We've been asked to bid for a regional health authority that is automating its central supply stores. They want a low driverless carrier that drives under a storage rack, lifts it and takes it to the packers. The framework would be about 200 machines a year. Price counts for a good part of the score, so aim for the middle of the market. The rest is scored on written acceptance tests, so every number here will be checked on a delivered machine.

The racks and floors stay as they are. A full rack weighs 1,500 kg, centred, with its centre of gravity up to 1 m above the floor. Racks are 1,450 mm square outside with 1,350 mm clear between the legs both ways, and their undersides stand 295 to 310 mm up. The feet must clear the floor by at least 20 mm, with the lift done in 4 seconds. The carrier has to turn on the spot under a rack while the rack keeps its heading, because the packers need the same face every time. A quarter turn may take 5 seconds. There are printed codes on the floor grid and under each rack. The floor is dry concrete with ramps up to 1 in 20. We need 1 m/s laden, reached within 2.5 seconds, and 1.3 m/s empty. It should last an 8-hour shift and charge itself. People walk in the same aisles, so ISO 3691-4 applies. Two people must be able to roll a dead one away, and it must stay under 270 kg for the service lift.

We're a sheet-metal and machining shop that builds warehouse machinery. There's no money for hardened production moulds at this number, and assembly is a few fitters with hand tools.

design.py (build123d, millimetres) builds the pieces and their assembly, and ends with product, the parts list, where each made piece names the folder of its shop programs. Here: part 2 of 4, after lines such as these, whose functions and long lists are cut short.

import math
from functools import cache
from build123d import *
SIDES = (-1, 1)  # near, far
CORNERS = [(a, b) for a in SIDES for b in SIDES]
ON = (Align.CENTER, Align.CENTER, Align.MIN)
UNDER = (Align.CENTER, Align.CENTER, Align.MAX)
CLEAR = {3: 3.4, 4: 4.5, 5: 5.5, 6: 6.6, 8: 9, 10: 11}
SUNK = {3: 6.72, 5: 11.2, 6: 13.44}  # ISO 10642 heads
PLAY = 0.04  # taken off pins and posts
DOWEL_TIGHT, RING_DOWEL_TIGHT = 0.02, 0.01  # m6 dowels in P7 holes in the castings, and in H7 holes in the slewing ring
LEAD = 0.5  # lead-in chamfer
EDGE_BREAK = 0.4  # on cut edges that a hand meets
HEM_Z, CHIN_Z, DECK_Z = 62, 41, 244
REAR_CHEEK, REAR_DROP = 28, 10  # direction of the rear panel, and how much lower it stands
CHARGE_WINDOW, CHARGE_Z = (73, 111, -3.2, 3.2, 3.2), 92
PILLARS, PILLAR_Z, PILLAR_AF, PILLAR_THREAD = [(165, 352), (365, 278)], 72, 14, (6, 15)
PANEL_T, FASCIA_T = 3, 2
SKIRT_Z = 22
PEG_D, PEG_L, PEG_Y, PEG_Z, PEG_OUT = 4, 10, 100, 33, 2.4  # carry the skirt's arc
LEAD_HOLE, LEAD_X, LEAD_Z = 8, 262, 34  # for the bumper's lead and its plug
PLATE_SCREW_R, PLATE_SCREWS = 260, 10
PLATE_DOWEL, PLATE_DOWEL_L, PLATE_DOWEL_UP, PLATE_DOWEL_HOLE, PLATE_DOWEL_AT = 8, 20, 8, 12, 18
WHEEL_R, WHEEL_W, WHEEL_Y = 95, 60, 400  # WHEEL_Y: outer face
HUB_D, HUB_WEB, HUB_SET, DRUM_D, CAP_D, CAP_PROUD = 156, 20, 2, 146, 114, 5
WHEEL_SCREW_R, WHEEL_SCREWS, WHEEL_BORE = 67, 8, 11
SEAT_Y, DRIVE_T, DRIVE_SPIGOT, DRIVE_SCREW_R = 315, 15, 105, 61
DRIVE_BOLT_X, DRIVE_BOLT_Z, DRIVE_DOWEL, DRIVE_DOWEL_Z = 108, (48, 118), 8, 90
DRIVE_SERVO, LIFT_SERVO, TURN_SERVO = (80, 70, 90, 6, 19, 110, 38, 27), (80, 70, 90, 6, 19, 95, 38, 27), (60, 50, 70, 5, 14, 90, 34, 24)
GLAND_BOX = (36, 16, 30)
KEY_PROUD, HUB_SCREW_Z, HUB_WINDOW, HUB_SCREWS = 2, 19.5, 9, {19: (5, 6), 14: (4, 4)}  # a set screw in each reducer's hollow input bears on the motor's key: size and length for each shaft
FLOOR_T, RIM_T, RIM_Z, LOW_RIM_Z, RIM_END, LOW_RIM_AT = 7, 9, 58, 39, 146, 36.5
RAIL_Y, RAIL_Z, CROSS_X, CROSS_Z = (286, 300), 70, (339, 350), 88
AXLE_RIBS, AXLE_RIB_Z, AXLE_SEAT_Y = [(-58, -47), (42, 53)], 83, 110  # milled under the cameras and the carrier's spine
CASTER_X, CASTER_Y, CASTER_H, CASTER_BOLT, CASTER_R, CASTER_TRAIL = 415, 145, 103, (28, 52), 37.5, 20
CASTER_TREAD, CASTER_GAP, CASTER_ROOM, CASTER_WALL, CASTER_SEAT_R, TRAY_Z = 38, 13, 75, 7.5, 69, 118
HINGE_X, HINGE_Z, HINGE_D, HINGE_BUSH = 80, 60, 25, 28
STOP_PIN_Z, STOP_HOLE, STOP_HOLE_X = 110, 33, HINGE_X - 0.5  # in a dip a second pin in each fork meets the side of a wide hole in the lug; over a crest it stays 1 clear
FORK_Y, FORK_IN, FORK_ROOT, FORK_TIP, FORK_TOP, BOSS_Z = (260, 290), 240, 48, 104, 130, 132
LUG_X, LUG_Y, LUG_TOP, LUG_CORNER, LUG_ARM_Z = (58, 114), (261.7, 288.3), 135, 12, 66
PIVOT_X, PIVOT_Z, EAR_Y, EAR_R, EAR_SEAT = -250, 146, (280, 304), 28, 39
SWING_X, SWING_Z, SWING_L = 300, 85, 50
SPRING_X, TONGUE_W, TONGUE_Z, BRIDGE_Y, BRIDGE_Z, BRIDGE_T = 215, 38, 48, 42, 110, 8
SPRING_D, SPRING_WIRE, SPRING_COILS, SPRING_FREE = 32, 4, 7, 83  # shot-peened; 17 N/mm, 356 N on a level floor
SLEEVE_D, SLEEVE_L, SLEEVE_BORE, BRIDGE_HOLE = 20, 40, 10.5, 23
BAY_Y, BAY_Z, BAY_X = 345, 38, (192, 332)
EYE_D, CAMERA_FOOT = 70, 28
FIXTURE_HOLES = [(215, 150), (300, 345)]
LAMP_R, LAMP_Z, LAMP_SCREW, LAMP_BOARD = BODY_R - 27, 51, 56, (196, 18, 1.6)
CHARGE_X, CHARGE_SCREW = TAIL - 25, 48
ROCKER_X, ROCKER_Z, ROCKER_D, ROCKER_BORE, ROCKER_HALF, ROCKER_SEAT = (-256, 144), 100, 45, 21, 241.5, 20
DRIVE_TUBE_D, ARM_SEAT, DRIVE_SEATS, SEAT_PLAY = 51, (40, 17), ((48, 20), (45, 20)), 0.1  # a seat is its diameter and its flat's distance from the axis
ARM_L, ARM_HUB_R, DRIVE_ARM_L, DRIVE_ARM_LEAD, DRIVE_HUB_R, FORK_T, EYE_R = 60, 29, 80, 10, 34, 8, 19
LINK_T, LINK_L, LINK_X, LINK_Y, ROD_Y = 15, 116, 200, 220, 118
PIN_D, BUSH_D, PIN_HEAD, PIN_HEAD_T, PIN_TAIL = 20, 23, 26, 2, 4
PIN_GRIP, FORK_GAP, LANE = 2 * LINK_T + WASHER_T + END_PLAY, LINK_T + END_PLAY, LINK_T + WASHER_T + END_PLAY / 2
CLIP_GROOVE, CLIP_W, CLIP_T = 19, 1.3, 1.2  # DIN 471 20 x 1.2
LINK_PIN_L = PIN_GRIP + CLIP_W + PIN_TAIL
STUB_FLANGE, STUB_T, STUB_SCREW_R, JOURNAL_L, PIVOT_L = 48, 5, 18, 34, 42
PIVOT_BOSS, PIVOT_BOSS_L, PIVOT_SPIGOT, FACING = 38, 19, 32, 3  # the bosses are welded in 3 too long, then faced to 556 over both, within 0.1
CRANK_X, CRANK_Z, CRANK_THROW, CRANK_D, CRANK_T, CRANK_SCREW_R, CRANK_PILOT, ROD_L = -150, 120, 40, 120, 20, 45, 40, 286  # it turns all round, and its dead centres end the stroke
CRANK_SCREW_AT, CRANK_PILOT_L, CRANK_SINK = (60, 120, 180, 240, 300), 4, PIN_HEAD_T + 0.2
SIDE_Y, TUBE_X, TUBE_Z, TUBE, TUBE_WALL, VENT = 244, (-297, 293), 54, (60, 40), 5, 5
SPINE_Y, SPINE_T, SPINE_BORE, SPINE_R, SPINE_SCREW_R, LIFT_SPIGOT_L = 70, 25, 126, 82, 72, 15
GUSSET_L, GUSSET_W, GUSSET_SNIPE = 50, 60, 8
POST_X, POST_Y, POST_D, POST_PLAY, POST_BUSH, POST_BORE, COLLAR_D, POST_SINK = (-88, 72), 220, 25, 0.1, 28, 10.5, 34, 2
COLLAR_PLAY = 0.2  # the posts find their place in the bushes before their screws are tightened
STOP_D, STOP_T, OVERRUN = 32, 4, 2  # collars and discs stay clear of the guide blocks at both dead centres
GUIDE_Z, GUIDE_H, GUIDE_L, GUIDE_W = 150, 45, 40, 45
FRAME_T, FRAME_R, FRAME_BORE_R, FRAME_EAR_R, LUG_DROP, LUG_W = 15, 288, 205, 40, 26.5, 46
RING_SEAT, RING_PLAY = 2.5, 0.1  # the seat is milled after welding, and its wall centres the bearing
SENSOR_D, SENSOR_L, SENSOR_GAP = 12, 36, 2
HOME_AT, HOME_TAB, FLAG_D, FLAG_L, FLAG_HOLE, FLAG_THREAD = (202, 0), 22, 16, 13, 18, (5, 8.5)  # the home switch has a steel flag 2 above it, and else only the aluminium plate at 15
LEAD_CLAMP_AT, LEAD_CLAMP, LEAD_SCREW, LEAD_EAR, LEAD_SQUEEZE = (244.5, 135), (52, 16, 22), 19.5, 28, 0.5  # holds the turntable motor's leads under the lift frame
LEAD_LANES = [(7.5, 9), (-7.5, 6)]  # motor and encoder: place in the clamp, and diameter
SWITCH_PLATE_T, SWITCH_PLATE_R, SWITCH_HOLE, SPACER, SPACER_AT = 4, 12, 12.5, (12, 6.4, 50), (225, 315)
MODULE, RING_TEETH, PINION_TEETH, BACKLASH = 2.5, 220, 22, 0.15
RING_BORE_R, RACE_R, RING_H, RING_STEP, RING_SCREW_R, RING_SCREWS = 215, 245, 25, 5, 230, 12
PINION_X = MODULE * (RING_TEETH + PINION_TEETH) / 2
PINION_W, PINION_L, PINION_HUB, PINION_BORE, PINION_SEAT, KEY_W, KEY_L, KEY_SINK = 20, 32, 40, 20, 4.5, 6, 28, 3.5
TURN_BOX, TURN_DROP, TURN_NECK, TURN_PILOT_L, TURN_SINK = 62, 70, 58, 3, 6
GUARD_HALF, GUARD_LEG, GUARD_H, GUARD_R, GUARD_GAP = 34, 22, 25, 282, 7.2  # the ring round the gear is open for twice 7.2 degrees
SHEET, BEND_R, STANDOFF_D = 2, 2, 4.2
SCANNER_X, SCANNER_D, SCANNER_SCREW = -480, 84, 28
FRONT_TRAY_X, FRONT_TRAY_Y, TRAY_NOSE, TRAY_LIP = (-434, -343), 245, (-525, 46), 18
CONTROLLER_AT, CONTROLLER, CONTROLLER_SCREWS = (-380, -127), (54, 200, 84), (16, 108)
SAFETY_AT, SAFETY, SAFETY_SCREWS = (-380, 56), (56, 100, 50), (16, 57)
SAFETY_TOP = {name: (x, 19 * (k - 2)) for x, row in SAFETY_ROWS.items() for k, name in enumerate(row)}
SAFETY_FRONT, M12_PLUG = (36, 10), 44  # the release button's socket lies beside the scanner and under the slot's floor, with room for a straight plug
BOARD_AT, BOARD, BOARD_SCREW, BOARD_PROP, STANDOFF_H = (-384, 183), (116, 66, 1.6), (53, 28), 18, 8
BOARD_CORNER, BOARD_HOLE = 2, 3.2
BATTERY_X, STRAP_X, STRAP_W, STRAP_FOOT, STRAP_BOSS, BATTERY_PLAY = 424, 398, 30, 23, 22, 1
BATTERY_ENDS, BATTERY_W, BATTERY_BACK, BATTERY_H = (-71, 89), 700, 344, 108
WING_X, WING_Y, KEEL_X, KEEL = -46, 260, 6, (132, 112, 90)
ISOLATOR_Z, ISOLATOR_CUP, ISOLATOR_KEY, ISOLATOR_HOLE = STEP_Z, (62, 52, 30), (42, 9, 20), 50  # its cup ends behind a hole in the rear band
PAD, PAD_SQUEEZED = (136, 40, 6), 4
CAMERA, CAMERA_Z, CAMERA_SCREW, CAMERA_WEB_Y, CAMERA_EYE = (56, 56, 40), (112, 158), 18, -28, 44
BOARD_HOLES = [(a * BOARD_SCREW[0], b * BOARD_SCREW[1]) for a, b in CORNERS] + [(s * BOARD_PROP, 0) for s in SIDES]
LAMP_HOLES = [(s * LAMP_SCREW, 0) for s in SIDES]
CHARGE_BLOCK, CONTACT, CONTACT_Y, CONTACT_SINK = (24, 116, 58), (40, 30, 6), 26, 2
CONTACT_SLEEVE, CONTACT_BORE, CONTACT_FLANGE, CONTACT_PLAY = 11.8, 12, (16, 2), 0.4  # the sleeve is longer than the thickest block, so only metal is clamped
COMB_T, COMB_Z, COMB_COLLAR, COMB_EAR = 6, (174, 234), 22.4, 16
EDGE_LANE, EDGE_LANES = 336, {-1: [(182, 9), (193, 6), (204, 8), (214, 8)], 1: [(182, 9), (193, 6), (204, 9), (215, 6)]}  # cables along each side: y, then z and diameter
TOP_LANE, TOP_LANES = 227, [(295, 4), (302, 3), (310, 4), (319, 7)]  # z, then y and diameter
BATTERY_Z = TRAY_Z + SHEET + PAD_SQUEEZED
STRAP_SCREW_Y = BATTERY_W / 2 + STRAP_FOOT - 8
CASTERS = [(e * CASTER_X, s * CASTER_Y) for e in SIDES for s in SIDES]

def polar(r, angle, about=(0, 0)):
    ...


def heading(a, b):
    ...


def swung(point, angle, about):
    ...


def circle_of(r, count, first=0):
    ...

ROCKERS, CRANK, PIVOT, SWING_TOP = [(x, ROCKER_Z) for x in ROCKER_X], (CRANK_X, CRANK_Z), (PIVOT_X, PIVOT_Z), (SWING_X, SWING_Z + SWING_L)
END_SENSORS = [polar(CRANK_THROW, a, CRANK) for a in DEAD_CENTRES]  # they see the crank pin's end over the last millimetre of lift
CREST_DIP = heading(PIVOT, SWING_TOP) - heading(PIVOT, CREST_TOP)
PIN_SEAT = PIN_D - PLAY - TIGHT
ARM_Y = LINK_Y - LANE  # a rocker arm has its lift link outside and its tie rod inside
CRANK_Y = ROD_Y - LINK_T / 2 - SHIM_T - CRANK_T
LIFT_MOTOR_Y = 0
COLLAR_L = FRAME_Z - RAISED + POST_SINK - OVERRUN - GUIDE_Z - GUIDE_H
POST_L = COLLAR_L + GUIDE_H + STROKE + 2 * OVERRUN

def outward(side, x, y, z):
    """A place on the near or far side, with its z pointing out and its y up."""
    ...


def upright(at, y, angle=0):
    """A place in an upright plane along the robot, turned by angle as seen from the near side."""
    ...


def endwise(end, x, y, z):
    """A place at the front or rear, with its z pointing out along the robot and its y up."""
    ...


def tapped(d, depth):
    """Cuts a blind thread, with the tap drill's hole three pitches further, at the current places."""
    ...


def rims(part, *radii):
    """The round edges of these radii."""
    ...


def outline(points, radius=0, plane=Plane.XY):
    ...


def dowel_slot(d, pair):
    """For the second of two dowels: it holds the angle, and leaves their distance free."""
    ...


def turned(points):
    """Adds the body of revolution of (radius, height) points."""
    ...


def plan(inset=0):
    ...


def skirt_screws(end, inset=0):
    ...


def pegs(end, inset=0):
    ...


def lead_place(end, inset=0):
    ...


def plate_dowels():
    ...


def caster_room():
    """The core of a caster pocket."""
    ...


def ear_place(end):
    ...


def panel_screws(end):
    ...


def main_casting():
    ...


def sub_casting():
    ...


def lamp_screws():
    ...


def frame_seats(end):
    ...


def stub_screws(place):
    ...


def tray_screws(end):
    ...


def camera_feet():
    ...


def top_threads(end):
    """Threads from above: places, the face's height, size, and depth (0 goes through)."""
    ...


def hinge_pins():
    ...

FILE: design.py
def side_holes(end):
    """Holes across the frame: places on their faces, size, depth, and how they are finished."""
    (x, z), (inner, outer) = ear_place(end), EAR_Y
    ears = [outward(s, x, outer, z) for s in SIDES]
    holes = [(ears, PIN_D, outer - inner, "reamed"), ([p for ear in ears for p in stub_screws(ear)], 6, outer - inner, "tapped"), (skirt_screws(end, PANEL_T), 3, RIM_T, "tapped"),
             ([lead_place(end, PANEL_T)], LEAD_HOLE, RIM_T, "drilled"), ([p * Pos(0, 0, 1) for p in pegs(end, PANEL_T)], PEG_D - DOWEL_TIGHT, RIM_T + 2, "reamed"), (panel_screws(end), 4, 18, "tapped")]
    if end > 0:
        return holes + [([outward(s, x, LUG_Y[1], z) for s in SIDES], d, LUG_Y[1] - LUG_Y[0], "reamed") for x, z, d in ((HINGE_X, HINGE_Z, HINGE_BUSH), (STOP_HOLE_X, STOP_PIN_Z, STOP_HOLE))]
    return holes + [
        (hinge_pins(), HINGE_D, SEAT_Y - FORK_IN, "reamed"),
        ([outward(s, e * DRIVE_BOLT_X, SEAT_Y, z) for s in SIDES for e in SIDES for z in DRIVE_BOLT_Z], 10, SEAT_Y - RAIL_Y[0], "tapped"),
        ([outward(s, e * DRIVE_BOLT_X, SEAT_Y, DRIVE_DOWEL_Z) for s in SIDES for e in SIDES], DRIVE_DOWEL - DOWEL_TIGHT, SEAT_Y - FORK_Y[1], "reamed"),
        (lamp_screws(), 3, 18, "tapped"),
    ]


def fixture_holes(end):
    return [(end * x, s * y) for x, y in FIXTURE_HOLES for s in SIDES]


def frame(end):
    with BuildPart() as part:
        add(main_casting() if end < 0 else sub_casting())
        extrude(plan(PANEL_T), DECK_Z, dir=(0, 0, 1), mode=Mode.INTERSECT)
        with Locations(*[(x, y, SKIRT_Z) for x, y in CASTERS if x * end > 0]):
            add(caster_room(), mode=Mode.SUBTRACT)
            Cylinder(CASTER_SEAT_R, CASTER_H - SKIRT_Z, align=ON, mode=Mode.SUBTRACT)
        extrude([(Pos(0, 0, z) * field).face() for field, z in frame_seats(end)], DECK_Z, dir=(0, 0, 1), mode=Mode.SUBTRACT)
        with Locations(*fixture_holes(end)):
            Hole(CLEAR[6] / 2)
        for places, z, d, depth in top_threads(end):
            with Locations(*[(x, y, z) for x, y in places]):
                tapped(d, depth) if depth else Hole(d / 2, z)
        for places, d, depth, _ in side_holes(end):
            with Locations(*places):
                Hole(d / 2, depth + 1)
    return part.part


def make_main_frame():
    return frame(-1)


def make_sub_frame():
    return frame(1)


def pin_profile(d, length, head, head_t):
    """(radius, height) of a headed pin whose head sits on z = 0."""
    r = (d - PLAY) / 2
    return [(0, -length), (r - 1, -length), (r, 1 - length), (r, 0), (head / 2, 0), (head / 2, head_t - LEAD), (head / 2 - LEAD, head_t), (0, head_t)]


HINGE_PIN_L, HINGE_HEAD, HINGE_HEAD_T, CENTRE_HOLE = SEAT_Y - FORK_IN, 32, 4, 3.5


def make_hinge_pin():
    with BuildPart() as pin:
        turned(pin_profile(HINGE_D, HINGE_PIN_L, HINGE_HEAD, HINGE_HEAD_T))
        with Locations((0, 0, -HINGE_PIN_L)):
            Cone(CENTRE_HOLE * math.tan(math.radians(30)), 0, CENTRE_HOLE, align=ON, mode=Mode.SUBTRACT)
    return pin.part


def stub_pin(length):
    with BuildPart() as pin:
        turned(pin_profile(PIN_D, length, STUB_FLANGE, STUB_T))
        with PolarLocations(STUB_SCREW_R, 3, 90):
            Hole(CLEAR[6] / 2)
    return pin.part


def make_pivot_pin():
    return stub_pin(PIVOT_L)


def make_journal_pin():
    return stub_pin(JOURNAL_L)


def make_link_pin():
    with BuildPart() as pin:
        turned(pin_profile(PIN_D, LINK_PIN_L, PIN_HEAD, PIN_HEAD_T))
        with BuildSketch(Plane.XY.offset(-PIN_GRIP)):
            Circle(PIN_D)
            Circle(CLIP_GROOVE / 2, mode=Mode.SUBTRACT)
        extrude(amount=-CLIP_W, mode=Mode.SUBTRACT)
    return pin.part


def make_spring_bridge():
    with BuildPart() as bridge:
        with BuildSketch():
            RectangleRounded(42, 2 * BRIDGE_Y + 28, 10)
            Circle(BRIDGE_HOLE / 2, mode=Mode.SUBTRACT)
            with GridLocations(0, 2 * BRIDGE_Y, 1, 2):
                Circle(CLEAR[8] / 2, mode=Mode.SUBTRACT)
        extrude(amount=BRIDGE_T)
    return bridge.part


def make_spring_sleeve():
    with BuildPart() as sleeve:
        Cylinder(SLEEVE_D / 2, SLEEVE_L, align=ON)
        chamfer(sleeve.edges().sort_by(Axis.Z)[-1], 1)
        Hole(SLEEVE_BORE / 2)
    return sleeve.part


def make_hinge_spring():
    with BuildPart() as spring:
        Cylinder(SPRING_D / 2, BRIDGE_Z - TONGUE_Z, align=ON)
        Hole(SPRING_D / 2 - SPRING_WIRE)
    return spring.part


# ---------------------------------------------------------------- drive wheels


def drive_bolts():
    return [(e * DRIVE_BOLT_X, z - WHEEL_R) for e in SIDES for z in DRIVE_BOLT_Z]


def drive_dowels():
    return [(e * DRIVE_BOLT_X, DRIVE_DOWEL_Z - WHEEL_R) for e in SIDES]


def keeper_places():
    return [(e * HINGE_X, z - WHEEL_R) for e in SIDES for z in (HINGE_Z, STOP_PIN_Z)]


def drive_plate_plan():
    with BuildSketch() as shape:
        Circle(DRIVE_SCREW_R + 10)
        with Locations((0, sum(DRIVE_BOLT_Z) / 2 - WHEEL_R)):
            RectangleRounded(2 * DRIVE_BOLT_X + 36, DRIVE_BOLT_Z[1] - DRIVE_BOLT_Z[0] + 36, 12)
    return shape.sketch


def make_drive_plate():
    with BuildPart() as plate:
        extrude(drive_plate_plan(), DRIVE_T)
        chamfer(plate.faces().filter_by(Plane.XY).edges(), EDGE_BREAK)
        Hole(DRIVE_SPIGOT / 2)
        chamfer(ShapeList(rims(plate, DRIVE_SPIGOT / 2)).sort_by(Axis.Z)[-1], 0.3)
        with Locations(*drive_bolts()):
            Hole(CLEAR[10] / 2)
        with Locations(drive_dowels()[0]):
            Hole(DRIVE_DOWEL / 2)
        extrude(dowel_slot(DRIVE_DOWEL, drive_dowels()), DRIVE_T, mode=Mode.SUBTRACT)
        with Locations(*keeper_places()):  # take the hinge pins' heads and keep the pins in
            Cylinder(HINGE_HEAD / 2 + 1, HINGE_HEAD_T + 0.2, align=ON, mode=Mode.SUBTRACT)
        with Locations(*[Pos(*at) * Rot(180, 0, 0) for at in circle_of(DRIVE_SCREW_R, 8, 22.5)]):
            CounterBoreHole(CLEAR[6] / 2, 5.5, 7)
    return plate.part


HUB_W = WHEEL_W - HUB_SET
DRUM_FACE = WHEEL_Y - HUB_SET - HUB_WEB - SEAT_Y  # heights in the wheel reducer, from its motor face
DRUM_FOOT, DRUM_TOP = DRIVE_T + 9, WHEEL_Y + CAP_PROUD - SEAT_Y


def hub_bore():
    """(radius, height) of the hub's inside, from its open side."""
    deep = HUB_W - HUB_WEB
    return [(DRUM_D / 2 + 0.1 + LEAD, 0), (DRUM_D / 2 + 0.1, LEAD), (DRUM_D / 2 + 0.1, deep), (CAP_D / 2 + 1, deep), (CAP_D / 2, deep + 1), (CAP_D / 2, HUB_W)]


def make_wheel_hub():
    with BuildPart() as hub:
        turned([*hub_bore(), (HUB_D / 2, HUB_W), (HUB_D / 2, 0)])
        with Locations((0, 0, HUB_W)):
            with PolarLocations(WHEEL_SCREW_R, WHEEL_SCREWS, 22.5):
                CounterBoreHole(CLEAR[6] / 2, WHEEL_BORE / 2, 8, HUB_WEB)
        chamfer(ShapeList(rims(hub, WHEEL_BORE / 2)).group_by(Axis.Z)[-1], EDGE_BREAK)
    return hub.part


def make_tyre():
    with BuildPart() as tyre:
        Cylinder(WHEEL_R, WHEEL_W, align=ON)
        fillet(tyre.edges().filter_by(GeomType.CIRCLE), 4)
        Hole(HUB_D / 2)
    return tyre.part


def servo_screws(size):
    return circle_of(size[2] / 2, 4, 45)


def on_key(size, out=0):
    """A place on a motor's key, with its z pointing out along the set screw."""
    return Pos(size[4] / 2 + KEY_PROUD + out, 0, HUB_SCREW_Z) * Rot(0, 90, 0)


def hub_window(size):
    """Cuts the driver's way to the set screw through a reducer's case."""
    with Locations(on_key(size)):
        Box(HUB_WINDOW, HUB_WINDOW, size[0], align=ON, mode=Mode.SUBTRACT)  # its dust plug is left out


def servo_seat(size):
    """Cuts a reducer's motor face (z = 0, the reducer above it): pilot, room for the hollow input shaft, the way to its set screw, and threads."""
    Cylinder(size[1] / 2, 4, align=ON, mode=Mode.SUBTRACT)
    Cylinder(size[4] + 1, 37, align=ON, mode=Mode.SUBTRACT)
    hub_window(size)
    with Locations(*servo_screws(size)):
        Cylinder(size[3] / 2, 14, align=ON, mode=Mode.SUBTRACT)


def shaft_key(size, z0, z1, mode=Mode.ADD):
    """A motor shaft's key, or its way (DIN 6885)."""
    with Locations((0, 0, z0)):
        Box(size[4] / 2 + KEY_PROUD, round(size[4] / 3), z1 - z0, align=(Align.MIN, Align.CENTER, Align.MIN), mode=mode)


def sun_shaft(size, length):
    """A reducer's hollow input. The motor's keyed shaft slides in by hand, so no press force goes through the bearings of either."""
    bore = (size[4] + PLAY) / 2
    with BuildPart() as shaft:
        turned([(bore, 6), (size[4] - 1, 6), (size[4] - 1, 36.9), (6, 36.9), (6, length), (0, length), (0, 33), (bore, 33)])
        shaft_key(size, 6, 33, Mode.SUBTRACT)
        with Locations(on_key(size)):
            Cylinder(HUB_SCREWS[size[4]][0] / 2, size[4], align=ON, mode=Mode.SUBTRACT)
    return shaft.part


def make_wheel_reducer():
    with BuildPart() as case:
        turned([(0, 0), (DRIVE_SPIGOT / 2 - LEAD, 0), (DRIVE_SPIGOT / 2, LEAD), (DRIVE_SPIGOT / 2, DRIVE_T), (70, DRIVE_T), (70, DRUM_FOOT - 1), (54, DRUM_FOOT - 1), (54, DRUM_FACE - 10), (45, DRUM_FACE - 10), (45, DRUM_TOP - 12), (0, DRUM_TOP - 12)])
        servo_seat(DRIVE_SERVO)
        Hole(6.03)
        with Locations(*[(*at, DRIVE_T) for at in circle_of(DRIVE_SCREW_R, 8, 22.5)]):
            Cylinder(3, DRUM_FOOT - DRIVE_T, align=ON, mode=Mode.SUBTRACT)
    return case.part


def make_wheel_drum():
    with BuildPart() as drum:
        turned([(54.05, DRUM_FOOT), (DRUM_D / 2, DRUM_FOOT), (DRUM_D / 2, DRUM_FACE - LEAD), (DRUM_D / 2 - LEAD, DRUM_FACE), (CAP_D / 2, DRUM_FACE), (CAP_D / 2, DRUM_TOP), (0, DRUM_TOP), (0, DRUM_TOP - 10),
                (45.05, DRUM_TOP - 10), (45.05, DRUM_FACE - 9.9), (54.05, DRUM_FACE - 9.9)])
        fillet(drum.edges().group_by(Axis.Z)[-1], 2)
        with Locations(*[(*at, DRUM_FACE) for at in circle_of(WHEEL_SCREW_R, WHEEL_SCREWS, 22.5)]):
            Cylinder(3, 17, align=UNDER, mode=Mode.SUBTRACT)
    return drum.part


def make_wheel_sun():
    return sun_shaft(DRIVE_SERVO, DRUM_TOP - 11)


def servo_body(size, top, length, inset=0):
    """Adds a length of a servo motor's square body, fluted at the corners for its screws."""
    with BuildSketch(Plane.XY.offset(top)) as section:
        RectangleRounded(size[0] - inset, size[0] - inset, 4)
        with Locations(*circle_of(size[2] / 2 + 6, 4, 45)):
            Circle(size[3] + 7, mode=Mode.SUBTRACT)
    extrude(section.sketch, -length)


def servo_stator(size):
    flange, pilot, _, screw, shaft, length = size[:6]
    with BuildPart() as stator:
        with BuildSketch():
            RectangleRounded(flange, flange, 5)
        extrude(amount=-10)
        Cylinder(pilot / 2 - PLAY / 2, 3, align=ON)
        servo_body(size, -10, length - 10)
        with Locations((0, flange / 2 + GLAND_BOX[1] / 2, -10 - GLAND_BOX[2] / 2)):
            Box(*GLAND_BOX)
        with Locations(*servo_screws(size)):
            Hole(CLEAR[screw] / 2)
        Hole(shaft / 2 + 0.03)
        with Locations((0, 0, -16)):
            Cylinder(0.28 * flange + 0.6, length - 30, align=UNDER, mode=Mode.SUBTRACT)
    return stator.part


def servo_rotor(size):
    flange, shaft, length, brake = size[0], size[4], size[5], size[6]
    with BuildPart() as rotor:
        turned([(0, 32), (shaft / 2 - LEAD, 32), (shaft / 2, 32 - LEAD), (shaft / 2, -16.1), (0.28 * flange, -16.1), (0.28 * flange, 14.1 - length), (shaft / 2, 14.1 - length), (shaft / 2, -length - 8),
                (0.3 * flange, -length - 8), (0.3 * flange, -length - 12), (5, -length - 12), (5, -length - brake - 8), (0, -length - brake - 8)])
        shaft_key(size, 8, 30)
    return rotor.part


def servo_brake(size):
    with BuildPart() as brake:
        servo_body(size, -size[5], size[6])
        with Locations((0, 0, -size[5])):
            Cylinder(0.3 * size[0] + 1, 12.3, align=UNDER, mode=Mode.SUBTRACT)
        Hole(6)
    return brake.part


def servo_encoder(size):
    with BuildPart() as encoder:
        servo_body(size, -size[5] - size[6], size[7], 4)
        with Locations((0, 0, -size[5] - size[6])):
            Cylinder(6, 9, align=UNDER, mode=Mode.SUBTRACT)
    return encoder.part


def make_caster_plate():
    with BuildPart() as plate:
        with BuildSketch():
            RectangleRounded(*(2 * half + 18 for half in CASTER_BOLT), 9)
            with GridLocations(*(2 * half for half in CASTER_BOLT), 2, 2):
                Circle(CLEAR[8] / 2, mode=Mode.SUBTRACT)
        extrude(amount=-6)
        turned([(0, -6), (30, -6), (30, -13), (34, -13), (34, -17), (0, -17)])
    return plate.part


def make_caster_fork():
    drop = CASTER_H - CASTER_R
    with BuildPart() as fork:
        turned([(30.05, -7), (43, -7), (43, -23), (0, -23), (0, -17.05), (34.05, -17.05), (34.05, -12.95), (30.05, -12.95)])
        extrude(outline([(-30, -22), (CASTER_TRAIL - 13, -drop - 12), (CASTER_TRAIL + 14, -drop - 12), (41, -22)], 0, Plane.XZ), 6, both=True)
        with Locations(upright((CASTER_TRAIL, -drop), 0)):
            Hole(7.53, 10)
    return fork.part


def make_caster_wheel():
    with BuildPart() as twin:
        with Locations(*[(0, 0, s * (CASTER_GAP + CASTER_TREAD) / 2) for s in SIDES]):
            Cylinder(CASTER_R, CASTER_TREAD)
        fillet(twin.edges().filter_by(GeomType.CIRCLE), 3)
        Cylinder(7.5, 14)
        with Locations(*[(0, 0, s * (CASTER_GAP / 2 + CASTER_TREAD)) for s in SIDES]):
            Cylinder(26, 6, mode=Mode.SUBTRACT)
    return twin.part


# ---------------------------------------------------------------- lift


def make_carrier_side():
    front, rear, low, high = TUBE_X[0] - TUBE[0] / 2 - 2, TUBE_X[1] + TUBE[0] / 2 + 2, TUBE_Z - TUBE[1] / 2, GUIDE_Z + GUIDE_H
    foot = [swung((x, FORK_TOP), CREST_DIP, PIVOT) for x in (FORK_ROOT + 9, FORK_TIP + 8)]
    with BuildPart() as side:
        extrude(outline([(front, low), (-262, low), (-228, 70), (-150, 70), (-70, 146), (44, 146), *foot, (FORK_TIP + 8, 86), (128, 70), (150, 70), (180, 54), (240, 54), (258, low), (rear, low),
                         (rear, 162), (200, 162), (130, high), (-130, high), (-180, 176), (-280, 176), (front, 96)], 8), LINK_T / 2, both=True)
        with Locations(PIVOT):
            Hole(PIVOT_SPIGOT / 2 + SEAT_PLAY)
        with Locations(SWING_TOP):
            Hole(PIN_SEAT / 2)
        with Locations(*ROCKERS):
            Hole(PIN_D / 2)
            with PolarLocations(STUB_SCREW_R, 3, 90):
                Hole(3)
    return side.part


def boss_profile():
    """(radius, height) of the pivot boss, whose shoulder lies on z = 0; the spigot's end is bevelled for the weld."""
    r, end = PIVOT_SPIGOT / 2, 1 - LINK_T
    return [(r - 2, end), (r, end + 2), (r, 0), (PIVOT_BOSS / 2, 0), (PIVOT_BOSS / 2, PIVOT_BOSS_L)]


def make_pivot_boss():
    with BuildPart() as stub:
        turned([(0, 1 - LINK_T), *boss_profile(), (0, PIVOT_BOSS_L)])
        Hole(BUSH_D / 2)
        chamfer(ShapeList(rims(stub, BUSH_D / 2)).sort_by(Axis.Z)[-1], LEAD)
    return stub.part


def make_carrier_tube():
    with BuildPart() as tube:
        with BuildSketch():
            RectangleRounded(*TUBE, 2 * TUBE_WALL)
            RectangleRounded(*(size - 2 * TUBE_WALL for size in TUBE), TUBE_WALL, mode=Mode.SUBTRACT)
        extrude(amount=SIDE_Y, both=True)
        with Locations(Rot(90, 0, 0)):
            Cylinder(VENT / 2, TUBE[1], align=ON, mode=Mode.SUBTRACT)
    return tube.part


def spine_screws():
    return [polar(SPINE_SCREW_R, 22.5 + 45 * k, CRANK) for k in range(8)]


def switch_screws():
    return [polar(SPINE_SCREW_R, a, CRANK) for a in SPACER_AT]


def make_carrier_spine():
    """Its ends are welded all round to the tubes; the welds fill the tubes' corners."""
    front, rear, low, high = TUBE_X[0] + TUBE[0] / 2, TUBE_X[1] - TUBE[0] / 2, TUBE_Z - TUBE[1] / 2 + 2, TUBE_Z + TUBE[1] / 2 - 2
    with BuildPart() as spine:
        with BuildSketch() as shape:
            add(outline([(front, low), (-110, low), (-62, 96), (60, 96), (90, low + 7), (rear, low), (rear, high), (122, high), (88, 150), (CRANK_X, 170), (CRANK_X, high), (front, high)]))
            with Locations(CRANK):
                Circle(SPINE_R)
            fillet([v for v in shape.vertices() if front + 1 < v.X < rear - 1 and abs(v.Y - CRANK_Z) > 1], 12)
        extrude(amount=SPINE_T / 2, both=True)
        with Locations(CRANK):
            Hole(SPINE_BORE / 2)
        chamfer(ShapeList(rims(spine, SPINE_BORE / 2)).sort_by(Axis.Z)[-1], 0.3)
        with Locations(*spine_screws()):
            Hole(CLEAR[8] / 2)
        with Locations(*switch_screws()):
            Hole(3)
    return spine.part


def make_spine_gusset():
    """Two of them spread the crank's side moment into the front tube; the corner is cut back for the spine's weld."""
    with BuildPart() as gusset:
        extrude(outline([(GUSSET_SNIPE, 0), (GUSSET_L, 0), (GUSSET_L, GUSSET_SNIPE), (GUSSET_SNIPE, GUSSET_W), (0, GUSSET_W), (0, GUSSET_SNIPE)]), LINK_T / 2, both=True)
    return gusset.part


def make_switch_plate():
    with BuildPart() as plate:
        with BuildSketch():
            add(outline([*switch_screws(), *END_SENSORS]))
            offset(amount=SWITCH_PLATE_R)
        extrude(amount=SWITCH_PLATE_T)
        with Locations(*switch_screws()):
            Hole(CLEAR[6] / 2)
        with Locations(*END_SENSORS):
            Hole(SWITCH_HOLE / 2)
    return plate.part


def flatted(d, flat_at, play=0):
    """The section of a seat, with its flat toward +y."""
    with BuildSketch() as shape:
        Circle(d / 2 + play)
        split(bisect_by=Plane((0, flat_at + play, 0), z_dir=(0, -1, 0)))
    return shape.sketch


def tube_seats(driven):
    """For each end of a rocker's tube (the far one is -z), its seats from the end inward: the shoulder's y, diameter and flat."""
    end = [(ARM_Y - LINK_T / 2, *ARM_SEAT)]
    return {1: end, -1: end + [(ROD_Y + FORK_GAP / 2, *DRIVE_SEATS[1]), (ROD_Y - FORK_GAP / 2 - FORK_T, *DRIVE_SEATS[0])] * driven}


def rocker_tube(d, driven):
    """The shoulders set the arms' stations, and the flats their angles."""
    seats, r = tube_seats(driven), ARM_SEAT[0] / 2
    with BuildPart() as tube:
        with Locations((0, 0, -seats[-1][-1][0])):
            Cylinder(d / 2, seats[-1][-1][0] + seats[1][-1][0], align=ON)
        for way, steps in seats.items():
            for end, (y, *section) in zip([ROCKER_HALF, *(step[0] for step in steps)], steps):
                extrude(Pos(0, 0, way * y) * flatted(*section), end - y, dir=(0, 0, way))
        Hole(ROCKER_BORE / 2)
        with Locations((0, 0, ROCKER_HALF), Pos(0, 0, -ROCKER_HALF) * Rot(180, 0, 0)):
            Cylinder(BUSH_D / 2, ROCKER_SEAT, align=UNDER, mode=Mode.SUBTRACT)
            with Locations((0, 0, -ROCKER_SEAT)):
                Cone(0, BUSH_D / 2 - 0.15, 0.3 * BUSH_D, align=UNDER, mode=Mode.SUBTRACT)  # the drill's point
        chamfer([e for e in rims(tube, BUSH_D / 2) if abs(e.center().Z) > ROCKER_HALF - 1], LEAD)
        for way in SIDES:
            revolve(outline([(r - LEAD - 1, way * (ROCKER_HALF + 1)), (r + 1, way * (ROCKER_HALF + 1)), (r + 1, way * (ROCKER_HALF - LEAD - 1))], plane=Plane.XZ), Axis.Z, mode=Mode.SUBTRACT)
    return tube.part


def make_rocker_tube():
    return rocker_tube(ROCKER_D, False)


def make_drive_tube():
    return rocker_tube(DRIVE_TUBE_D, True)


ARM_EYES, DRIVE_EYES = [(ARM_L, 0), (0, ARM_L)], [polar(DRIVE_ARM_L, 90 + DRIVE_ARM_LEAD)]


def arm(thickness, hub, section, eyes):
    with BuildPart() as part:
        with BuildSketch() as shape:
            Circle(hub)
            with Locations(*eyes):
                Circle(EYE_R)
            for eye in eyes:
                along, slant = heading((0, 0), eye), math.degrees(math.acos((hub - EYE_R) / math.hypot(*eye)))
                add(outline([polar(hub, along - slant), polar(EYE_R, along - slant, eye), polar(EYE_R, along + slant, eye), polar(hub, along + slant)]))
            if len(eyes) > 1:
                fillet(shape.vertices().sort_by_distance((hub, hub))[0], 12)
            add(flatted(*section, SEAT_PLAY), mode=Mode.SUBTRACT)
        extrude(amount=thickness / 2, both=True)
        with Locations(*eyes):
            Hole(PIN_SEAT / 2)
    return part.part


def make_rocker_arm():
    return arm(LINK_T, ARM_HUB_R, ARM_SEAT, ARM_EYES)


def make_drive_arm():
    return arm(FORK_T, DRIVE_HUB_R, DRIVE_SEATS[0], DRIVE_EYES)


def make_drive_cheek():
    return arm(FORK_T, DRIVE_HUB_R, DRIVE_SEATS[1], DRIVE_EYES)


def link(length, waist):
    with BuildPart() as part:
        with BuildSketch() as shape:
            with Locations((length / 2, 0)):
                SlotCenterToCenter(length, waist or 2 * EYE_R)
            if waist:
                with Locations((0, 0), (length, 0)):
                    Circle(EYE_R)
                fillet([v for v in shape.vertices() if abs(abs(v.Y) - waist / 2) < 0.01], 15)
        extrude(amount=LINK_T / 2, both=True)
        with Locations((0, 0), (length, 0)):
            Hole(BUSH_D / 2)
    return part.part


TIE_L = ROCKER_X[1] - ROCKER_X[0]


def make_lift_link():
    return link(LINK_L, 24)


def make_swing_link():
    return link(SWING_L, 0)


def make_tie_rod():
    return link(TIE_L, 16)


def make_connecting_rod():
    return link(ROD_L, 24)


def crank_screws():
    return [polar(CRANK_SCREW_R, a) for a in CRANK_SCREW_AT]


def make_crank():
    with BuildPart() as crank:
        Cylinder(CRANK_D / 2, CRANK_T, align=ON)
        Cylinder(CRANK_PILOT / 2 - PLAY / 2, CRANK_PILOT_L, align=UNDER)
        chamfer(crank.edges().group_by(Axis.Z)[0], LEAD)
        with Locations((CRANK_THROW, 0)):
            Hole(PIN_SEAT / 2)
            Cylinder(PIN_HEAD / 2 + 1, CRANK_SINK, align=ON, mode=Mode.SUBTRACT)
        with Locations(*[(*at, CRANK_T) for at in crank_screws()]):
            CounterBoreHole(CLEAR[10] / 2, 9, 10.5)
    return crank.part


LIFT_FLANGE, LIFT_OUT = SPINE_Y - LIFT_MOTOR_Y, CRANK_Y - LIFT_MOTOR_Y  # heights in the lift reducer, from its motor face


def make_lift_reducer():
    with BuildPart() as case:
        turned([(0, 0), (54, 0), (54, 16), (63, 20), (63, LIFT_FLANGE - 14), (80, LIFT_FLANGE - 14), (80, LIFT_FLANGE), (SPINE_BORE / 2, LIFT_FLANGE), (SPINE_BORE / 2, LIFT_FLANGE + LIFT_SPIGOT_L - LEAD),
                (SPINE_BORE / 2 - LEAD, LIFT_FLANGE + LIFT_SPIGOT_L), (55.05, LIFT_FLANGE + LIFT_SPIGOT_L), (55.05, 68.05), (58.05, 68.05), (58.05, 59.95), (55.05, 59.95), (55.05, 44), (0, 44)])
        servo_seat(LIFT_SERVO)
        Hole(6.03)
        with PolarLocations(SPINE_SCREW_R, 8, 22.5):
            Hole(4)
    return case.part


def make_lift_output():
    with BuildPart() as flange:
        turned([(7, 45), (55, 45), (55, 60), (58, 60), (58, 68), (55, 68), (55, LIFT_OUT), (CRANK_PILOT / 2, LIFT_OUT), (CRANK_PILOT / 2, LIFT_OUT - 5), (0, LIFT_OUT - 5), (0, 71), (7, 71)])
        with Locations(*[(*at, LIFT_OUT) for at in crank_screws()]):
            Cylinder(5, 20, align=UNDER, mode=Mode.SUBTRACT)
    return flange.part


def make_lift_input():
    return sun_shaft(LIFT_SERVO, 70)


def post_places():
    return [(x, s * POST_Y) for x in POST_X for s in SIDES]


def frame_ears():
    return [(a * LINK_X, b * LINK_Y) for a, b in CORNERS]


def turn_screws():
    return [polar(TURN_SERVO[2] / 2, 45 + 90 * k, (PINION_X, 0)) for k in range(4)]


def lead_screws():
    return [(LEAD_CLAMP_AT[0] + s * LEAD_SCREW, LEAD_CLAMP_AT[1]) for s in SIDES]


def frame_opening():
    """The lift frame's bore, less the tab for the home switch."""
    with BuildSketch() as shape:
        Circle(FRAME_BORE_R)
        with Locations(Pos(*HOME_AT) * Rot(0, 0, -45) * Pos(HOME_TAB, HOME_TAB)):
            RectangleRounded(3 * HOME_TAB, 3 * HOME_TAB, HOME_TAB / 2, mode=Mode.SUBTRACT)
    return shape.sketch

def make_lift_frame():
    with BuildPart() as ring:
        with BuildSketch():
            Circle(FRAME_R)
            for a, b in CORNERS:
                with Locations((a * LINK_X, b * LINK_Y)):
                    Circle(FRAME_EAR_R)
                add(outline([(a * x, b * y) for x, y in ((LINK_X + FRAME_EAR_R, LINK_Y), (LINK_X, LINK_Y + FRAME_EAR_R), (0, LINK_Y + FRAME_EAR_R), (0, 0), (LINK_X + FRAME_EAR_R, 0))]))
            with Locations((PINION_X - 24, 0)):
                RectangleRounded(120, 76, 12)
            with Locations(lead_screws()[1]):
                Circle(LEAD_EAR / 2)
            add(frame_opening(), mode=Mode.SUBTRACT)
        extrude(amount=FRAME_T)
        with Locations((0, 0, FRAME_T)):
            Cylinder(RACE_R + RING_PLAY / 2, RING_SEAT, align=UNDER, mode=Mode.SUBTRACT)
        with PolarLocations(RING_SCREW_R, RING_SCREWS):
            Hole(4)
        with Locations(*post_places()):  # seats that place the posts and stand them square
            Cylinder(COLLAR_D / 2, POST_SINK, align=ON, mode=Mode.SUBTRACT)
            Hole(5)
        chamfer(ShapeList(rims(ring, COLLAR_D / 2)).group_by(Axis.Z)[0], 0.3)
        with Locations(*frame_ears()):  # for the fixture
            Hole(CLEAR[8] / 2)
        with Locations((PINION_X, 0)):
            Hole(TURN_SERVO[1] / 2)
        with Locations(*[(*at, FRAME_T) for at in turn_screws()]):
            CounterBoreHole(CLEAR[5] / 2, 5, TURN_SINK)
        with Locations(HOME_AT):
            Hole(SENSOR_D / 2)
        with Locations(*lead_screws()):
            Hole(2.5)  # M5
    return ring.part


def make_lead_clamp():
    """One half; two of them, face to face, squeeze the leads' jackets."""
    length, width, height = LEAD_CLAMP
    with BuildPart() as half:
        with BuildSketch():
            RectangleRounded(length, width, 4)
        extrude(amount=height)
        for x, d in LEAD_LANES:
            r = (d - LEAD_SQUEEZE) / 2
            groove = [(0, -width / 2), (r + 1.2, -width / 2), (r, 2 - width / 2), (r, width / 2 - 2), (r + 1.2, width / 2), (0, width / 2)]
            revolve(Pos(x, 0) * outline(groove), Axis((x, 0, 0), (0, 1, 0)), mode=Mode.SUBTRACT)
        with GridLocations(2 * LEAD_SCREW, 0, 2, 1):
            Hole(CLEAR[5] / 2)
    return half.part


def make_lift_lug():
    with BuildPart() as lug:
        with BuildSketch():
            Circle(EYE_R)
            add(outline([(-EYE_R, 0), (EYE_R, 0), (LUG_W / 2, LUG_DROP), (-LUG_W / 2, LUG_DROP)]))
        extrude(amount=FORK_T / 2, both=True)
        Hole(PIN_SEAT / 2)
    return lug.part


def post_profile():
    r, collar = (POST_D - POST_PLAY) / 2, (COLLAR_D - COLLAR_PLAY) / 2
    return [(r - 1, -POST_L), (r, 1 - POST_L), (r, -COLLAR_L), (collar, -COLLAR_L), (collar, 0)]


def make_guide_post():
    with BuildPart() as post:
        turned([(0, -POST_L), *post_profile(), (0, 0)])
        Hole(POST_BORE / 2)
    return post.part


def make_stop_disc():
    with BuildPart() as disc:
        Cylinder(STOP_D / 2, STOP_T, align=ON)
        Hole(POST_BORE / 2)
    return disc.part


GUIDE_BACK = SIDE_Y - POST_Y


def make_guide_block():
    """All four are welded to the carrier, then bored in one set-up."""
    with BuildPart() as block:
        with Locations((0, GUIDE_BACK, 0)):
            Box(GUIDE_L, GUIDE_W, GUIDE_H, align=(Align.CENTER, Align.MAX, Align.MIN))
        Hole(POST_BUSH / 2)
        chamfer(rims(block, POST_BUSH / 2), 0.3)
    return block.part


# ---------------------------------------------------------------- turntable


def gear(teeth, first=0):
    """The outline of involute teeth of 20 degrees, with a tooth at the angle first."""
    pitch = MODULE * teeth / 2
    base, tip, root = pitch * math.cos(math.radians(20)), pitch + MODULE, pitch - 1.25 * MODULE
    involute = lambda r: math.degrees(math.tan(a := math.acos(min(base / r, 1))) - a)
    half = lambda r: math.degrees((math.pi * MODULE / 2 - BACKLASH) / (2 * pitch)) + involute(pitch) - involute(r)
    start = max(base, root)
    foot = half(start) + (start > root)
    with BuildLine() as tooth:
        for way in SIDES:
            ThreePointArc(*(polar(r, way * half(r)) for r in (start, (2 * start + tip) / 3, tip)))
            if start > root:
                Line(polar(root, way * foot), polar(start, way * half(start)))
        Line(polar(tip, -half(tip)), polar(tip, half(tip)))
        Line(polar(root, foot), polar(root, 360 / teeth - foot))
    edges = tooth.edges()
    return Face(Wire.combine([edge.rotate(Axis.Z, first + 360 * k / teeth) for k in range(teeth) for edge in edges], 1e-4)[0])


def race(gap):
    return [(RACE_R + gap, 10 - gap), (RACE_R + 4 + gap, 15), (RACE_R + gap, 20 + gap)]


def make_slewing_ring():
    with BuildPart() as ring:
        turned([(RING_BORE_R, 0), (RACE_R - LEAD, 0), (RACE_R, LEAD), *race(0), (RACE_R, RING_H), (RING_BORE_R, RING_H)])
        with Locations((0, 0, RING_H)):
            with PolarLocations(RING_SCREW_R, RING_SCREWS):
                CounterBoreHole(CLEAR[8] / 2, 7.5, 12)
    return ring.part


def make_slewing_gear():
    with BuildPart() as ring:
        extrude(Pos(0, 0, RING_STEP) * gear(RING_TEETH, 180 / RING_TEETH), RING_H, dir=(0, 0, 1))
        revolve(outline([(0, 0), (RACE_R + 0.05, 0), *race(0.05), (RACE_R + 0.05, 2 * RING_H), (0, 2 * RING_H)], plane=Plane.XZ), Axis.Z, mode=Mode.SUBTRACT)
        with Locations(*[(*at, RING_STEP + RING_H) for at in circle_of(PLATE_SCREW_R, PLATE_SCREWS)]):
            Cylinder(4, 19, align=UNDER, mode=Mode.SUBTRACT)
        with Locations(*[(*at, RING_STEP + RING_H) for at in plate_dowels()]):
            Cylinder((PLATE_DOWEL - RING_DOWEL_TIGHT) / 2, PLATE_DOWEL_L - PLATE_DOWEL_UP, align=UNDER, mode=Mode.SUBTRACT)
    return ring.part


KEYWAY_TO = PINION_BORE / 2 + 2.8  # DIN 6885


def make_pinion():
    with BuildPart() as pinion:
        Cylinder(PINION_HUB / 2, PINION_L, align=ON)
        extrude(Pos(0, 0, PINION_L - PINION_W) * gear(PINION_TEETH), PINION_W, dir=(0, 0, 1))
        Hole(PINION_BORE / 2)
        Box(KEYWAY_TO, KEY_W, 3 * PINION_L, align=(Align.MIN, Align.CENTER, Align.CENTER), mode=Mode.SUBTRACT)
    return pinion.part


TURN_MOTOR = outward(-1, 0, -TURN_NECK, -TURN_DROP) * Rot(0, 0, 90)  # the motor's place on the right-angle reducer
PINION_TOP = PINION_SEAT + PINION_L
KEY_PLACE = Pos(PINION_BORE / 2 - KEY_SINK, 0, PINION_SEAT + PINION_L / 2) * Rot(0, 90, 0)


def make_turn_reducer():
    with BuildPart() as case:
        with BuildSketch():
            RectangleRounded(TURN_BOX, TURN_BOX, 5)
        extrude(amount=-TURN_DROP - TURN_BOX / 2)
        Cylinder(TURN_SERVO[1] / 2, TURN_PILOT_L, align=ON)
        with Locations(TURN_MOTOR):
            Box(TURN_BOX - 2, TURN_BOX - 2, TURN_NECK - TURN_BOX / 2, align=ON)
            Cylinder(TURN_SERVO[1] / 2, 4, align=ON, mode=Mode.SUBTRACT)
            Cylinder(TURN_SERVO[4] + 1, 37, align=ON, mode=Mode.SUBTRACT)
            Cylinder(6.03, TURN_NECK - 10, align=ON, mode=Mode.SUBTRACT)
            with Locations(*servo_screws(TURN_SERVO)):
                Cylinder(2.5, 14, align=ON, mode=Mode.SUBTRACT)
            hub_window(TURN_SERVO)
        with Locations(*servo_screws(TURN_SERVO)):
            Cylinder(2.5, 12, align=UNDER, mode=Mode.SUBTRACT)
        with Locations((0, 0, TURN_PILOT_L)):
            Cylinder(10.03, TURN_DROP + TURN_PILOT_L + 10, align=UNDER, mode=Mode.SUBTRACT)
            Cylinder(12.53, 20, align=UNDER, mode=Mode.SUBTRACT)
        with Locations((0, 0, -15)):
            Cylinder(22.05, 25.1, align=UNDER, mode=Mode.SUBTRACT)
    return case.part


def make_pinion_key():
    with BuildPart() as key:
        with BuildSketch():
            SlotOverall(KEY_L, KEY_W)
        extrude(amount=KEY_W)
        chamfer(key.edges().group_by(Axis.Z)[0] + key.edges().group_by(Axis.Z)[-1], 0.3)
    return key.part


def make_turn_output():
    end = PINION_TOP - 0.5
    with BuildPart() as shaft:
        turned([(0, -TURN_DROP - 9), (10, -TURN_DROP - 9), (10, -40.05), (22, -40.05), (22, -15.05), (12.5, -15.05), (12.5, PINION_SEAT), (PINION_BORE / 2, PINION_SEAT), (PINION_BORE / 2, end - LEAD), (PINION_BORE / 2 - LEAD, end), (0, end)])
        with Locations((0, 0, end)):
            Cylinder(3, 16, align=UNDER, mode=Mode.SUBTRACT)
        with BuildSketch(KEY_PLACE):
            SlotOverall(KEY_L, KEY_W)
        extrude(amount=KEY_W, mode=Mode.SUBTRACT)
    return shaft.part


def make_turn_input():
    return sun_shaft(TURN_SERVO, TURN_NECK - 11)


# ---------------------------------------------------------------- trays, brackets and boards


def bent(path, plane, width):
    """Adds sheet of the given width, bent along a path through the middle of its thickness."""
    with BuildSketch(plane) as section:
        with BuildLine():
            FilletPolyline(*path, radius=BEND_R + SHEET / 2)
        trace(line_width=SHEET)
    extrude(section.sketch, width / 2, both=True)


def make_pinion_guard():
    with BuildPart() as guard:
        bent([(x, s * GUARD_HALF) for s in SIDES for x in (GUARD_HALF, -GUARD_LEG)[::s]], Plane.XY.offset(GUARD_H / 2), GUARD_H)
    return guard.part


def make_gear_guard():
    with BuildPart() as guard:
        section = outline([(GUARD_R, 0), (GUARD_R + SHEET, 0), (GUARD_R + SHEET, GUARD_H), (GUARD_R, GUARD_H)], plane=Plane.XZ)
        revolve(Rot(0, 0, GUARD_GAP) * section, Axis.Z, 360 - 2 * GUARD_GAP)
    return guard.part


def scanner_screws():
    return [(SCANNER_X + a * SCANNER_SCREW, b * SCANNER_SCREW) for a, b in CORNERS]


def controller_screws():
    return [(x + a * u, y + b * v) for (x, y), (u, v) in ((CONTROLLER_AT, CONTROLLER_SCREWS), (SAFETY_AT, SAFETY_SCREWS)) for a, b in CORNERS]


def board_screws():
    return [(BOARD_AT[0] - v, BOARD_AT[1] + u) for u, v in BOARD_HOLES]


def make_front_tray():
    (x0, x1), (nose, half) = FRONT_TRAY_X, TRAY_NOSE
    with BuildPart() as tray:
        bent([(x0, SHEET / 2), (x1 - SHEET / 2, SHEET / 2), (x1 - SHEET / 2, TRAY_LIP)], Plane.XZ, 2 * FRONT_TRAY_Y)
        extrude(outline([(nose, -half), (x0 + 20, -half), (x0 + 20, half), (nose, half)], 8), SHEET)
        with Locations(*tray_screws(-1), *scanner_screws()):
            Hole(CLEAR[5] / 2)
        with Locations(*controller_screws(), *board_screws()):
            Hole(STANDOFF_D / 2)
    return tray.part


BATTERY_LIPS = [(x + e * (BATTERY_PLAY + SHEET / 2), width) for x, e, width in zip(BATTERY_ENDS, SIDES, (2 * WING_Y, BATTERY_BACK))]


def battery_plan():
    (front, rear), half, back = BATTERY_ENDS, BATTERY_W / 2, BATTERY_BACK / 2
    tip = rear - (half - back) * math.tan(math.radians(REAR_CHEEK))
    return [(x, s * y) for s in SIDES for x, y in ((front, WING_Y), (WING_X, WING_Y), (WING_X, half), (tip, half), (rear, back))[::-s]]


def tray_floor():
    """The battery's outline between the two bends, without its wings."""
    (front, width), (rear, _) = BATTERY_LIPS
    with BuildSketch() as shape:
        add(outline(battery_plan()))
        with Locations(((front + rear) / 2, 0)):
            Rectangle(rear - front - 2 * (BEND_R + SHEET / 2) - 4, width, mode=Mode.INTERSECT)
    return shape.sketch


def keel_window():
    """It also keeps the battery from sliding sideways."""
    with BuildSketch() as shape:
        with Locations((KEEL_X, 0)):
            RectangleRounded(*(size + 2 * BATTERY_PLAY for size in KEEL[:2]), 4)
    return shape.sketch


def make_battery_tray():
    with BuildPart() as tray:
        extrude(tray_floor(), SHEET, dir=(0, 0, 1))
        for x, width in BATTERY_LIPS:
            bent([(0, SHEET / 2), (x, SHEET / 2), (x, TRAY_LIP)], Plane.XZ, width)
        extrude(keel_window(), SHEET, mode=Mode.SUBTRACT)
        with Locations(*[(x - BATTERY_X, y) for x, y in tray_screws(1)]):
            Hole(CLEAR[5] / 2)
    return tray.part


def make_battery_pad():
    with BuildPart() as pad:
        with BuildSketch():
            RectangleRounded(*PAD[:2], 4)
        extrude(amount=PAD[2])
    return pad.part


def strap_path():
    leg, foot, top = BATTERY_W / 2 + BATTERY_PLAY + SHEET / 2, BATTERY_W / 2 + STRAP_FOOT, BATTERY_Z + BATTERY_H - BAY_Z + SHEET / 2
    return [(-foot, SHEET / 2), (-leg, SHEET / 2), (-leg, top), (leg, top), (leg, SHEET / 2), (foot, SHEET / 2)]


def make_battery_strap():
    with BuildPart() as strap:
        bent(strap_path(), Plane.YZ, STRAP_W)
        with GridLocations(0, 2 * STRAP_SCREW_Y, 1, 2):
            Hole(CLEAR[5] / 2)
    return strap.part


def camera_screws():
    return [(w * CAMERA_SCREW, z) for z in CAMERA_Z for w in SIDES]


CAMERA_BASE, CAMERA_WEB = (AXLE_RIBS[0][0] - 4, AXLE_RIBS[1][1] + 4), CAMERA_Z[1] + 14 - AXLE_RIB_Z


def make_camera_bracket():
    with BuildPart() as bracket:
        bent([(CAMERA_FOOT + 4, SHEET / 2), (CAMERA_WEB_Y - SHEET / 2, SHEET / 2), (CAMERA_WEB_Y - SHEET / 2, CAMERA_WEB)], Plane.YZ.offset(sum(CAMERA_BASE) / 2), CAMERA_BASE[1] - CAMERA_BASE[0])
        Hole(CAMERA_EYE / 2, 2 * SHEET)
        with Locations(*camera_feet()):
            Hole(CLEAR[4] / 2, 2 * SHEET)
        with Locations(*[upright((x, z - AXLE_RIB_Z), CAMERA_WEB_Y) for x, z in camera_screws()]):
            Hole(CLEAR[4] / 2, 2 * SHEET)
    return bracket.part


def contact_places():
    """The floors of the charge block's pockets."""
    return [endwise(1, CHARGE_BLOCK[0] / 2 - CONTACT_SINK, s * CONTACT_Y, CHARGE_Z - HEM_Z) for s in SIDES]


def contact_pocket():
    with BuildSketch() as shape:
        RectangleRounded(CONTACT[0] + 0.6, CONTACT[1] + 0.6, 4.3)
    return shape.sketch


def make_charge_block():
    with BuildPart() as block:
        Box(*CHARGE_BLOCK, align=ON)
        with GridLocations(0, 2 * CHARGE_SCREW, 1, 2):
            Hole(CLEAR[5] / 2)
        extrude([place * contact_pocket().face() for place in contact_places()], CONTACT_SINK, mode=Mode.SUBTRACT)  # keep the contacts from turning
        with Locations(*contact_places()):
            Hole(CONTACT_BORE / 2)
    return block.part


CONTACT_GRIP = CHARGE_BLOCK[0] - CONTACT_SINK + CONTACT_PLAY


def contact_profile():
    (d, thick), r = CONTACT_FLANGE, CONTACT_SLEEVE / 2
    return [(r, 0), (r, -CONTACT_GRIP), (d / 2, -CONTACT_GRIP), (d / 2, -CONTACT_GRIP - thick)]


def make_contact_sleeve():
    """Carries the current from the contact to the terminal."""
    with BuildPart() as sleeve:
        turned([(0, 0), *contact_profile(), (0, contact_profile()[-1][1])])
        Hole(CLEAR[6] / 2)
    return sleeve.part


def make_charge_contact():
    with BuildPart() as contact:
        with BuildSketch():
            RectangleRounded(*CONTACT[:2], 4)
        extrude(amount=CONTACT[2])
        with Locations((0, 0, CONTACT[2])):
            CounterSinkHole(CLEAR[6] / 2, SUNK[6] / 2, counter_sink_angle=90)
    return contact.part


COMB_SCREW = Pos(0, COMB_EAR, sum(COMB_Z) / 2) * Rot(0, 90, 0)


def cable_comb(side):
    """Clamps on a cover pillar, about the pillar's axis; the cables snap into its slots."""
    (low, high), pillar_y = COMB_Z, PILLARS[0][1]
    edge, tip, under = EDGE_LANE - pillar_y - 7, TOP_LANES[0][0] - pillar_y - 6, TOP_LANE - 7
    with BuildPart() as comb:
        with BuildSketch(Plane.YZ):
            add(outline([(0, low), (0, high), (tip, high), (tip, under), (edge, under), (edge, low)], 2))
            for y, z, d, turn in [*((EDGE_LANE, z, d, 90) for z, d in EDGE_LANES[side]), *((y, TOP_LANE, d, 0) for y, d in TOP_LANES)]:
                with Locations(Pos(y - pillar_y, z) * Rot(0, 0, turn)):
                    Circle(d / 2 + 0.15, mode=Mode.SUBTRACT)
                    Rectangle(0.75 * d, 9, align=(Align.CENTER, Align.MIN), mode=Mode.SUBTRACT)
        extrude(amount=COMB_T / 2, both=True)
        with BuildSketch(Plane.XY.offset(low)):
            Circle(COMB_COLLAR / 2)
            Rectangle(2 * COMB_T, COMB_EAR + 6, align=(Align.CENTER, Align.MIN))
        extrude(amount=high - low)
        with BuildSketch(Plane.XY.offset(low)):
            RegularPolygon(PILLAR_AF / 2 + 0.1, 6, major_radius=False)
            Rectangle(2, 2 * COMB_EAR, align=(Align.CENTER, Align.MIN))
        extrude(amount=high - low, mode=Mode.SUBTRACT)
        with Locations(COMB_SCREW):
            Hole(CLEAR[4] / 2)
    return comb.part


def make_cable_comb():
    return cable_comb(-1)


def make_far_comb():
    return cable_comb(1)


def bare_board(size, holes):
    with BuildPart() as board:
        with BuildSketch():
            RectangleRounded(*size[:2], BOARD_CORNER)
            with Locations(*holes):
                Circle(BOARD_HOLE / 2, mode=Mode.SUBTRACT)
        extrude(amount=size[2])
    return board.part


def make_interface_board():
    return bare_board(BOARD, BOARD_HOLES)


def make_lamp_board():
    return bare_board(LAMP_BOARD, LAMP_HOLES)


# ---------------------------------------------------------------- bought units


def make_scanner():
    r = SCANNER_D / 2
    with BuildPart() as scanner:
        with BuildSketch():
            RectangleRounded(SCANNER_D - 4, SCANNER_D - 4, 10)
        extrude(amount=31)
        turned([(0, 31), (r, 31), (r, 52), (r - 5, 55), (r - 1, 86), (r, 86), (r, 94), (r - 2, 96), (0, 96)])
        with GridLocations(2 * SCANNER_SCREW, 2 * SCANNER_SCREW, 2, 2):
            Cylinder(2.5, 11, align=ON, mode=Mode.SUBTRACT)
        with Locations(*[outward(s, 0, r - 2, 18 + 5 * s) for s in SIDES]):
            Cylinder(6, 8)  # M12 sockets
    return scanner.part


def make_code_camera():
    with BuildPart() as camera:
        with BuildSketch():
            RectangleRounded(*CAMERA[:2], 5)
        extrude(amount=CAMERA[2] / 2, both=True)
        with Locations((0, 0, CAMERA[2] / 2)):
            Cylinder(21, 4, mode=Mode.SUBTRACT)  # ring light
            Cylinder(9, 5)
        with Locations(*[upright((w * CAMERA_SCREW, 0), -CAMERA[1] / 2) for w in SIDES]):
            Cylinder(2, 9, align=UNDER, mode=Mode.SUBTRACT)
        with Locations(Rot(0, 90, 0)):
            Cylinder(6, CAMERA[0] + 8)  # M12 sockets
    return camera.part


def footed_box(size, screws, screw, fins=0, sockets=()):
    """A case on a 3 mm foot plate, which reaches past it to its screws, with sockets on top; each takes only its own plug."""
    with BuildPart() as case:
        Box(*size, align=ON)
        fillet(case.edges().filter_by(Axis.Z), 3)
        if fins:
            with Locations(*[(0, s * size[1] / 2, size[2] / 2 + 3) for s in SIDES]):
                with GridLocations(size[0] / (fins + 1), 0, fins, 1):
                    Box(size[0] / (fins + 1) - 3, 12, size[2], mode=Mode.SUBTRACT)
        Box(2 * screws[0] + 14, 2 * screws[1] + 14, 3, align=ON)
        with GridLocations(2 * screws[0], 2 * screws[1], 2, 2):
            Hole(CLEAR[screw] / 2)
        for k, (x, y, length, width) in enumerate(sockets):
            with Locations((x, y, size[2])):
                Box(length, width, SOCKET_H, align=ON)
                with Locations((3 * (k % 3 - 1), (-1) ** k * width / 2, 0)):
                    Box(2, 3, SOCKET_H, align=ON)
    return case.part


BAY_MID, BAY_SCREWS = sum(BAY_X) / 2, ((BAY_X[1] - BAY_X[0]) / 2, 14)
DRIVER, SWITCH_BOX, CONVERTER = (122, 50, 104), (120, 50, 72), (120, 46, 64)
DRIVER_PLUGS = {"wheel motor": 26, "wheel encoder": 12, "axis motor": 22, "axis encoder": 12, "plus in": 16, "minus in": 16, "plus out": 18, "minus out": 18, "bus": 10, "safety": 30}  # widths
DRIVER_SOCKETS = {name: (52 - 11.5 * k, 0, 9, width) for k, (name, width) in enumerate(DRIVER_PLUGS.items())}
SOCKET_H, BOX_SOCKETS = 10, [(22 * k - 44, 0, 14, 13) for k in range(5)]


def make_servo_driver():
    return footed_box(DRIVER, BAY_SCREWS, 5, 11, DRIVER_SOCKETS.values())


def make_contactor():
    return footed_box(SWITCH_BOX, BAY_SCREWS, 5, 0, BOX_SOCKETS)


def make_converter():
    return footed_box(CONVERTER, BAY_SCREWS, 5, 11, [BOX_SOCKETS[k] for k in (0, 3, 4)])


def make_controller():
    with BuildPart() as case:
        add(footed_box(CONTROLLER, CONTROLLER_SCREWS, 3))
        with Locations((CONTROLLER[0] / 2, 0, CONTROLLER[2] - 16)):
            with GridLocations(0, 26, 1, 7):
                Box(8, 18, 14)  # sockets
        with Locations((15, CONTROLLER[1] / 2, 44), (-CONTROLLER[0] / 2, 5, 9)):
            Box(10, 10, 10)
        with Locations(*[(-12, s * (CONTROLLER[1] / 2 - 14), CONTROLLER[2]) for s in SIDES]):
            Cylinder(5, 20, align=ON)  # aerials
    return case.part


def make_safety_controller():
    with BuildPart() as case:
        add(footed_box(SAFETY, SAFETY_SCREWS, 3, 0, [(*at, 14, 13) for at in SAFETY_TOP.values()]))
        with Locations(endwise(-1, -SAFETY[0] / 2, *SAFETY_FRONT)):
            Cylinder(6, 8)  # M12 socket
    return case.part


ISOLATOR_PLACE = endwise(1, BATTERY_ENDS[1], 0, ISOLATOR_Z - BATTERY_Z)
ISOLATOR_FLOOR = ISOLATOR_CUP[2] - ISOLATOR_KEY[2]
